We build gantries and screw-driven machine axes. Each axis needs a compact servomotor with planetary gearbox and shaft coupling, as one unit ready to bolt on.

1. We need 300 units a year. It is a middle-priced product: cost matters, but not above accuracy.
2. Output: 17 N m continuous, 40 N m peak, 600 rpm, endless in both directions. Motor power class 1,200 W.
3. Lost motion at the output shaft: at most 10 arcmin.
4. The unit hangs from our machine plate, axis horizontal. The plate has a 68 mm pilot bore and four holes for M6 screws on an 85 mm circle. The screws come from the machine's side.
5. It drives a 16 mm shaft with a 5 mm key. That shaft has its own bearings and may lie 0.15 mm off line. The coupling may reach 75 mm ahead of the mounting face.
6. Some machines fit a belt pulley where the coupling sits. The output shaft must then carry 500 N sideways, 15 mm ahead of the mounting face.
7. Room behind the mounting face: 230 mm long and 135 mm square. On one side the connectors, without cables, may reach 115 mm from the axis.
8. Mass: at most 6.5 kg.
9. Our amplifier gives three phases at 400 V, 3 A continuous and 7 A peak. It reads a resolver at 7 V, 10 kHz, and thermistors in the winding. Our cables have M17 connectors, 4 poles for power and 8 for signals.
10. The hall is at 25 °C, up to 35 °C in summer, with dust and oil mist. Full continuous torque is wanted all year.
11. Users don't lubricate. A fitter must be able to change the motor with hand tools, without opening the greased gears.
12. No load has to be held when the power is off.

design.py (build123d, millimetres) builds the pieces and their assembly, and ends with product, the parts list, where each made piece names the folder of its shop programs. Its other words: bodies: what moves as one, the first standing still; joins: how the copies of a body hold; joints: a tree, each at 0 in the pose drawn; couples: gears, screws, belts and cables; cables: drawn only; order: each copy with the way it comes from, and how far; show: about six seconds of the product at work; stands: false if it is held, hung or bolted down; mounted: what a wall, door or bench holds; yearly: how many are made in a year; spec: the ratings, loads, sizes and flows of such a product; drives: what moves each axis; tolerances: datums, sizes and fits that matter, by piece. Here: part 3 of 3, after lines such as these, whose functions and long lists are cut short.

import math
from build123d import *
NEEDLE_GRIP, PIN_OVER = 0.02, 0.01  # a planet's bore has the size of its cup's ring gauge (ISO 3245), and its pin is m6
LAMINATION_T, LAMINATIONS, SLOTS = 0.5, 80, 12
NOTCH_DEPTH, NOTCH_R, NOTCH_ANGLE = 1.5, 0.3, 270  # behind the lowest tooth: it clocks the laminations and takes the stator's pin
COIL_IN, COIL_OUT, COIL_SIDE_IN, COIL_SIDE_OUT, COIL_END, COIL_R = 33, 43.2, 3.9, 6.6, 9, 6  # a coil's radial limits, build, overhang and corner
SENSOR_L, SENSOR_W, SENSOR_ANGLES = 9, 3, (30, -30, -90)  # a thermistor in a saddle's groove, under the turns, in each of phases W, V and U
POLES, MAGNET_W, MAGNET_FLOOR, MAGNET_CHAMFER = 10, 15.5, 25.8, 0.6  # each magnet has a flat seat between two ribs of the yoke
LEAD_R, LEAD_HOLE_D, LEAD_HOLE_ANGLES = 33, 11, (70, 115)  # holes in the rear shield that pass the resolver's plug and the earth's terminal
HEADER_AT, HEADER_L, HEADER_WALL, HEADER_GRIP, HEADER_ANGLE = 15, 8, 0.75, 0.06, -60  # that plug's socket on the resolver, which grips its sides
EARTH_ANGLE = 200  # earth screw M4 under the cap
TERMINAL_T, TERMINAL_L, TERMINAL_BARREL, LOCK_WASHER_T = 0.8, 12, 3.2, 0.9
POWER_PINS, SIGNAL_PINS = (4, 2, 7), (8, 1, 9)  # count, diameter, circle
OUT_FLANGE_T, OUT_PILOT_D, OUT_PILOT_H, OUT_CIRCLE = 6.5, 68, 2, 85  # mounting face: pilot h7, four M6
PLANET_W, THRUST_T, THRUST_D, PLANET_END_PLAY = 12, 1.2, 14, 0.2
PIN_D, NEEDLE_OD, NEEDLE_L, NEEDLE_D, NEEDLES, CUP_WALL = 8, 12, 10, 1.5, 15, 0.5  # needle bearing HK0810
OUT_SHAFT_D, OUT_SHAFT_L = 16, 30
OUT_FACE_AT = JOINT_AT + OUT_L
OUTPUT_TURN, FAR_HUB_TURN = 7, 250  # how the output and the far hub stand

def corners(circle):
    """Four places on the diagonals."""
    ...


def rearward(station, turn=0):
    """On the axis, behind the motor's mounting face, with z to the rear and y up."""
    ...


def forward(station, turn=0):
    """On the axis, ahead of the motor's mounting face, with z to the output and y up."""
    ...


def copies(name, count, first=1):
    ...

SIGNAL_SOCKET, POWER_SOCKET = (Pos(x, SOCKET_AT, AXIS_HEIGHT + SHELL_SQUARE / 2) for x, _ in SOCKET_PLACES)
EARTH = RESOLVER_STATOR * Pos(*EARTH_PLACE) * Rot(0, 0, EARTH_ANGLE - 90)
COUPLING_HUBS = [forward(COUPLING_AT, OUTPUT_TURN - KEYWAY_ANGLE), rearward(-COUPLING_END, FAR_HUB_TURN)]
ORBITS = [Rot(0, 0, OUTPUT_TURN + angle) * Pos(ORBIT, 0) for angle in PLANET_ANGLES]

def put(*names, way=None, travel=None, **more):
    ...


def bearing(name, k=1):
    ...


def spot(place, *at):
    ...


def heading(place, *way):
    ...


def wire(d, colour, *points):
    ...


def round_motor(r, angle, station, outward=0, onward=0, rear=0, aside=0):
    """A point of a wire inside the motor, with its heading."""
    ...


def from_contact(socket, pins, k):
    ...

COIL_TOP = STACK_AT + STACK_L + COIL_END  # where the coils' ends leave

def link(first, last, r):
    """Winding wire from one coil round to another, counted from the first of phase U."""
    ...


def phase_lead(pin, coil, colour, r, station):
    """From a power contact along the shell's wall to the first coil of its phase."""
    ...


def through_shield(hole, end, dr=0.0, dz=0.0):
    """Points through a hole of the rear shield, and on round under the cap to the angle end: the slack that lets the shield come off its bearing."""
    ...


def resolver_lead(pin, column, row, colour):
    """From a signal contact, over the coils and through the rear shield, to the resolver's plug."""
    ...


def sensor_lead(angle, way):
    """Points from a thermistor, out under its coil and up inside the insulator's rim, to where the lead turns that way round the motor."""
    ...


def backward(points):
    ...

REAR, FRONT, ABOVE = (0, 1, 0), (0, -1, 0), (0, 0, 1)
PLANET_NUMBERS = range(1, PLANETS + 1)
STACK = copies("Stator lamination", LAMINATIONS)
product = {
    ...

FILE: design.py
    # Supply, all from the amplifier in its cabinet, which also holds the fuses and the safe torque off:
    #   power socket, 3 x 400 V, 2.8 A rated and 7 A peak: leads U, V, W of 0.5 mm2 to twelve coils in star, wound +U -U -V +V +W -W -U +U +V -V -W +W,
    #   which give 1.49 N m an ampere and 270 V at 3,000 rpm, and 9% less when warm; earth to its own screw under the cap, and on through bare joint faces
    #   signal socket, 7 V 10 kHz 50 mA: resolver excitation, sine and cosine, two leads each, to its keyed plug under the cap; 2.5 V 1 mA: three thermistors in series
    # Leads and links are sleeved, and laced to the coils' ends; sleeves and lacing are left out
    "cables": [
        phase_lead(0, 0, "black", 46, 78),
        phase_lead(2, 2, "blue", 46, 75),
        phase_lead(3, 4, "red", 48, 77),
        *[link(k, k + 1, COIL_OUT - 2.5) for k in range(0, SLOTS, 2)],
        *[link(2 * k + 1, 2 * k + 6, COIL_IN + 1.5 * (k + 1)) for k in range(3)],
        link(7, 9, COIL_OUT - 1), link(9, 11, COIL_OUT - 1),
        wire(1.4, "green", from_contact(POWER_SOCKET, POWER_PINS, 1), round_motor(COIL_OUT, LEAD_HOLE_ANGLES[1], COIL_TOP + 6, outward=-1),
             *through_shield(LEAD_HOLE_ANGLES[1], EARTH_ANGLE - 40), (spot(EARTH, TERMINAL_L, 0, TERMINAL_BARREL / 2), heading(EARTH, -1, 0, 0))),
        *[resolver_lead(pin, k // 2 - 1, k % 2 - 0.5, colour) for k, (pin, colour) in enumerate(((5, "red"), (6, "black"), (4, "yellow"), (7, "blue"), (2, "orange"), (1, "grey")))],
        wire(0.9, "white", from_contact(SIGNAL_SOCKET, SIGNAL_PINS, 3), round_motor(46, 55, COIL_TOP + 1.5, onward=-1), *backward(sensor_lead(SENSOR_ANGLES[0], 1))),
        *[wire(0.9, "white", *sensor_lead(a, -1), *backward(sensor_lead(b, 1))) for a, b in zip(SENSOR_ANGLES, SENSOR_ANGLES[1:])],
        wire(0.9, "white", from_contact(SIGNAL_SOCKET, SIGNAL_PINS, 0), *[round_motor(48, at, COIL_TOP + 3, onward=-1) for at in range(55, SENSOR_ANGLES[-1], -30)],
             *backward(sensor_lead(SENSOR_ANGLES[-1], 1))),
    ],
    "order": [
        # The sockets are wired, and all leads laced, while the shell is open at both ends. The resolver's plug and the earth's terminal are passed
        # through the rear shield as it goes on, and connected from outside it. Grease holds the thrust washers in their planet; pins go in to their stops.
        # Each planet is gauged with its cup pressed in, and takes a pin that leaves the needles 0.004 to 0.02 of play.
        # The collar's screw is only started; a straight driver tightens it through the plug's hole once the motor is bolted on.
        # The coupling's screws are tightened on their shafts.
        {"group": "stator", "steps": [
            put(STACK[0]), *[put(name, way=REAR, travel=5) for name in STACK[1:]],
            put("End insulator-1", way=FRONT, travel=10), put("End insulator-2", way=REAR, travel=10),
            put(*copies("Slot liner", SLOTS), *copies("Thermistor", len(SENSOR_ANGLES)), way=REAR, travel=55),
            put(*copies("Coil", SLOTS), in_place="wound"), put(*copies("Slot closure", SLOTS), way=REAR, travel=60)]},
        {"group": "shell", "steps": [
            put("Motor shell-1"), put("@stator", way=REAR, travel=75), put("Stator pin-1", way=heading(rearward(0, NOTCH_ANGLE), 1, 0, 0), travel=10),
            put("Power socket-1", "Power contacts-1", way=ABOVE, travel=15), put("Signal socket-1", "Signal contacts-1", way=ABOVE, travel=15),
            put(*copies("Socket screw", 8), way=ABOVE, travel=30)]},
        {"group": "rotor", "steps": [
            put("Motor shaft-1"), put("Rotor yoke-1", way=REAR, travel=75), put(*copies("Magnet", POLES), way=REAR, travel=75),
            put("Magnet sleeve-1", way=FRONT, travel=105), put(*bearing("Rear"), way=REAR, travel=35)]},
        {"group": "shield", "steps": [
            put("Rear shield-1"), put("Rear O-ring-1", way=FRONT, travel=25), put("Wave spring-1", way=FRONT, travel=20), put("Rear seat O-ring-1", way=FRONT, travel=10)]},
        {"group": "motor", "steps": [
            put("Motor flange-1"), put(*bearing("Front"), way=REAR, travel=25), put("Motor circlip-1", way=REAR, travel=10),
            put("Front O-ring-1", way=REAR, travel=20), put("@rotor", way=REAR, travel=65), put("@shell", way=REAR, travel=95), put("@shield", way=REAR, travel=35),
            put(*copies("Tie screw", 4), way=REAR, travel=100), put("Motor seal-1", way=FRONT, travel=45),
            put("Resolver rotor-1", "Resolver stator-1", way=REAR, travel=20), put("Resolver rotor washer-1", *copies("Resolver washer", 2), way=REAR, travel=10),
            put("Resolver rotor screw-1", *copies("Resolver screw", 2), way=REAR, travel=15),
            put("Resolver plug-1", way=heading(rearward(0, HEADER_ANGLE), 1, 0, 0), travel=10),
            put("Earth terminal-1", way=REAR, travel=15), put("Earth washer-1", way=REAR, travel=15), put("Earth screw-1", way=REAR, travel=20),
            put("Cap O-ring-1", way=REAR, travel=15), put("Resolver cap-1", way=REAR, travel=15), put(*copies("Cap screw", 4), way=REAR, travel=20)]},
        *[{"group": f"planet {k}", "steps": [
            put(f"Planet gear-{k}"), put(f"Needle cup-{k}", f"Needles-{k}", way=REAR, travel=15),
            put(f"Thrust washer-{2 * k - 1}", way=REAR, travel=5), put(f"Thrust washer-{2 * k}", way=FRONT, travel=5)]} for k in PLANET_NUMBERS],
        {"group": "carrier", "steps": [
            put("Carrier shaft-1"),
            *[step for k, orbit in zip(PLANET_NUMBERS, ORBITS) for step in (
                put(f"@planet {k}", way=heading(forward(0) * orbit, 1, 0, 0), travel=25), put(f"Planet pin-{k}", way=REAR, travel=25))]]},
        {"group": "hub", "steps": [
            put("Input hub-1"), put("Sun gear-1", way=FRONT, travel=15), put("Clamp collar-1", way=REAR, travel=16), put("Collar pin-1", way=(-1, 0, 0), travel=15),
            put("Collar screw-1", way=(1, 0, 0), travel=15)]},
        {"group": "input", "steps": [
            put("Input housing-1"), put("Input seat O-ring-1", way=REAR, travel=45), put(*bearing("Input"), way=REAR, travel=45),
            put("Input snap ring-1", way=REAR, travel=40), put("Input seal-1", way=REAR, travel=40), put("@hub", way=REAR, travel=65),
            put("Shaft circlip-1", way=FRONT, travel=25), put("Gearbox O-ring-1", way=FRONT, travel=25)]},
        {"group": "coupling", "steps": [
            put("Coupling hub-1"), put("Bellows-1", way=FRONT, travel=10), put("Coupling hub-2", way=FRONT, travel=10),
            *[put(f"Clamp screw-{k + 1}", way=heading(place, 0, -1, 0), travel=30) for k, place in enumerate(COUPLING_HUBS)]]},
        put("Output housing-1"), put(*bearing("Output", 1), way=REAR, travel=65), put(*bearing("Output", 2), way=REAR, travel=50),
        put("Output circlip-1", way=REAR, travel=40), put("@carrier", way=REAR, travel=105),

        put("Output shim-1", way=FRONT, travel=45), put("Shaft circlip-2", way=FRONT, travel=45), put("Output seal-1", way=FRONT, travel=40),
        put("Ring gear-1", way=REAR, travel=30),
        put("@input", way=REAR, travel=30),
        *[put(f"Joint screw-{k + 1}", path=[[0, 14.5, 0], heading(rearward(0), *at, 0)]) for k, at in enumerate(corners(40))],
        put("Adapter plate-1", way=REAR, travel=10),
        *[put(f"Adapter bolt-{k + 1}", path=[[0, -12.5, 0], heading(forward(0), *at, 0)]) for k, at in enumerate(corners(40))],
        put("@motor", way=REAR, travel=40),
        put(*copies("Flange screw", 4), way=REAR, travel=30), put(*copies("Flange washer", 4), way=FRONT, travel=15), put(*copies("Flange nut", 4), way=FRONT, travel=15),
        put("Plug ring-1", way=(1, 0, 0), travel=30), put("Screw plug-1", way=(1, 0, 0), travel=40),
        put(*copies("Set screw", 2), "Rating plate-1", way=ABOVE, travel=30),
        put(*copies("Hot sign", 2), way=(1, 0, 0), travel=30),
        put("Key-1", way=heading(forward(0, OUTPUT_TURN), 1, 0, 0), travel=10), put("@coupling", way=FRONT, travel=30),
        put("Power ring-1", way=ABOVE, travel=20), put("Signal plug-1", "Signal cable jacket-1", "Signal cable pairs-1", way=ABOVE, travel=25),
    ],
    "show": [{"move": {"output": 360}, "seconds": 2}, {"move": {"output": 180}, "seconds": 1}, {"move": {"output": 270}, "seconds": 1}, {"move": {"output": 0}, "seconds": 2}],
    "tolerances": {"Planet gear": {"features": [{"at": [0, 0, PLANET_W / 2], "d": NEEDLE_OD - NEEDLE_GRIP, "size": "JS5"}]}},
    "stands": False,
    "mounted": ["Output housing-1"],
    "spec": {
        "grams": 6400,
        "volts": 400, "watts": 1200,
        "mates": [["Output housing-1", f"PCD {OUT_CIRCLE}"]],
        "loads": [{"joint": "output", "newton_metres": 40}, {"on": "Carrier shaft-1", "newtons": 500, "way": [0, 0, -1], "at": spot(forward(OUT_FACE_AT), 0, 0, OUT_SHAFT_L / 2)}],
    },
}
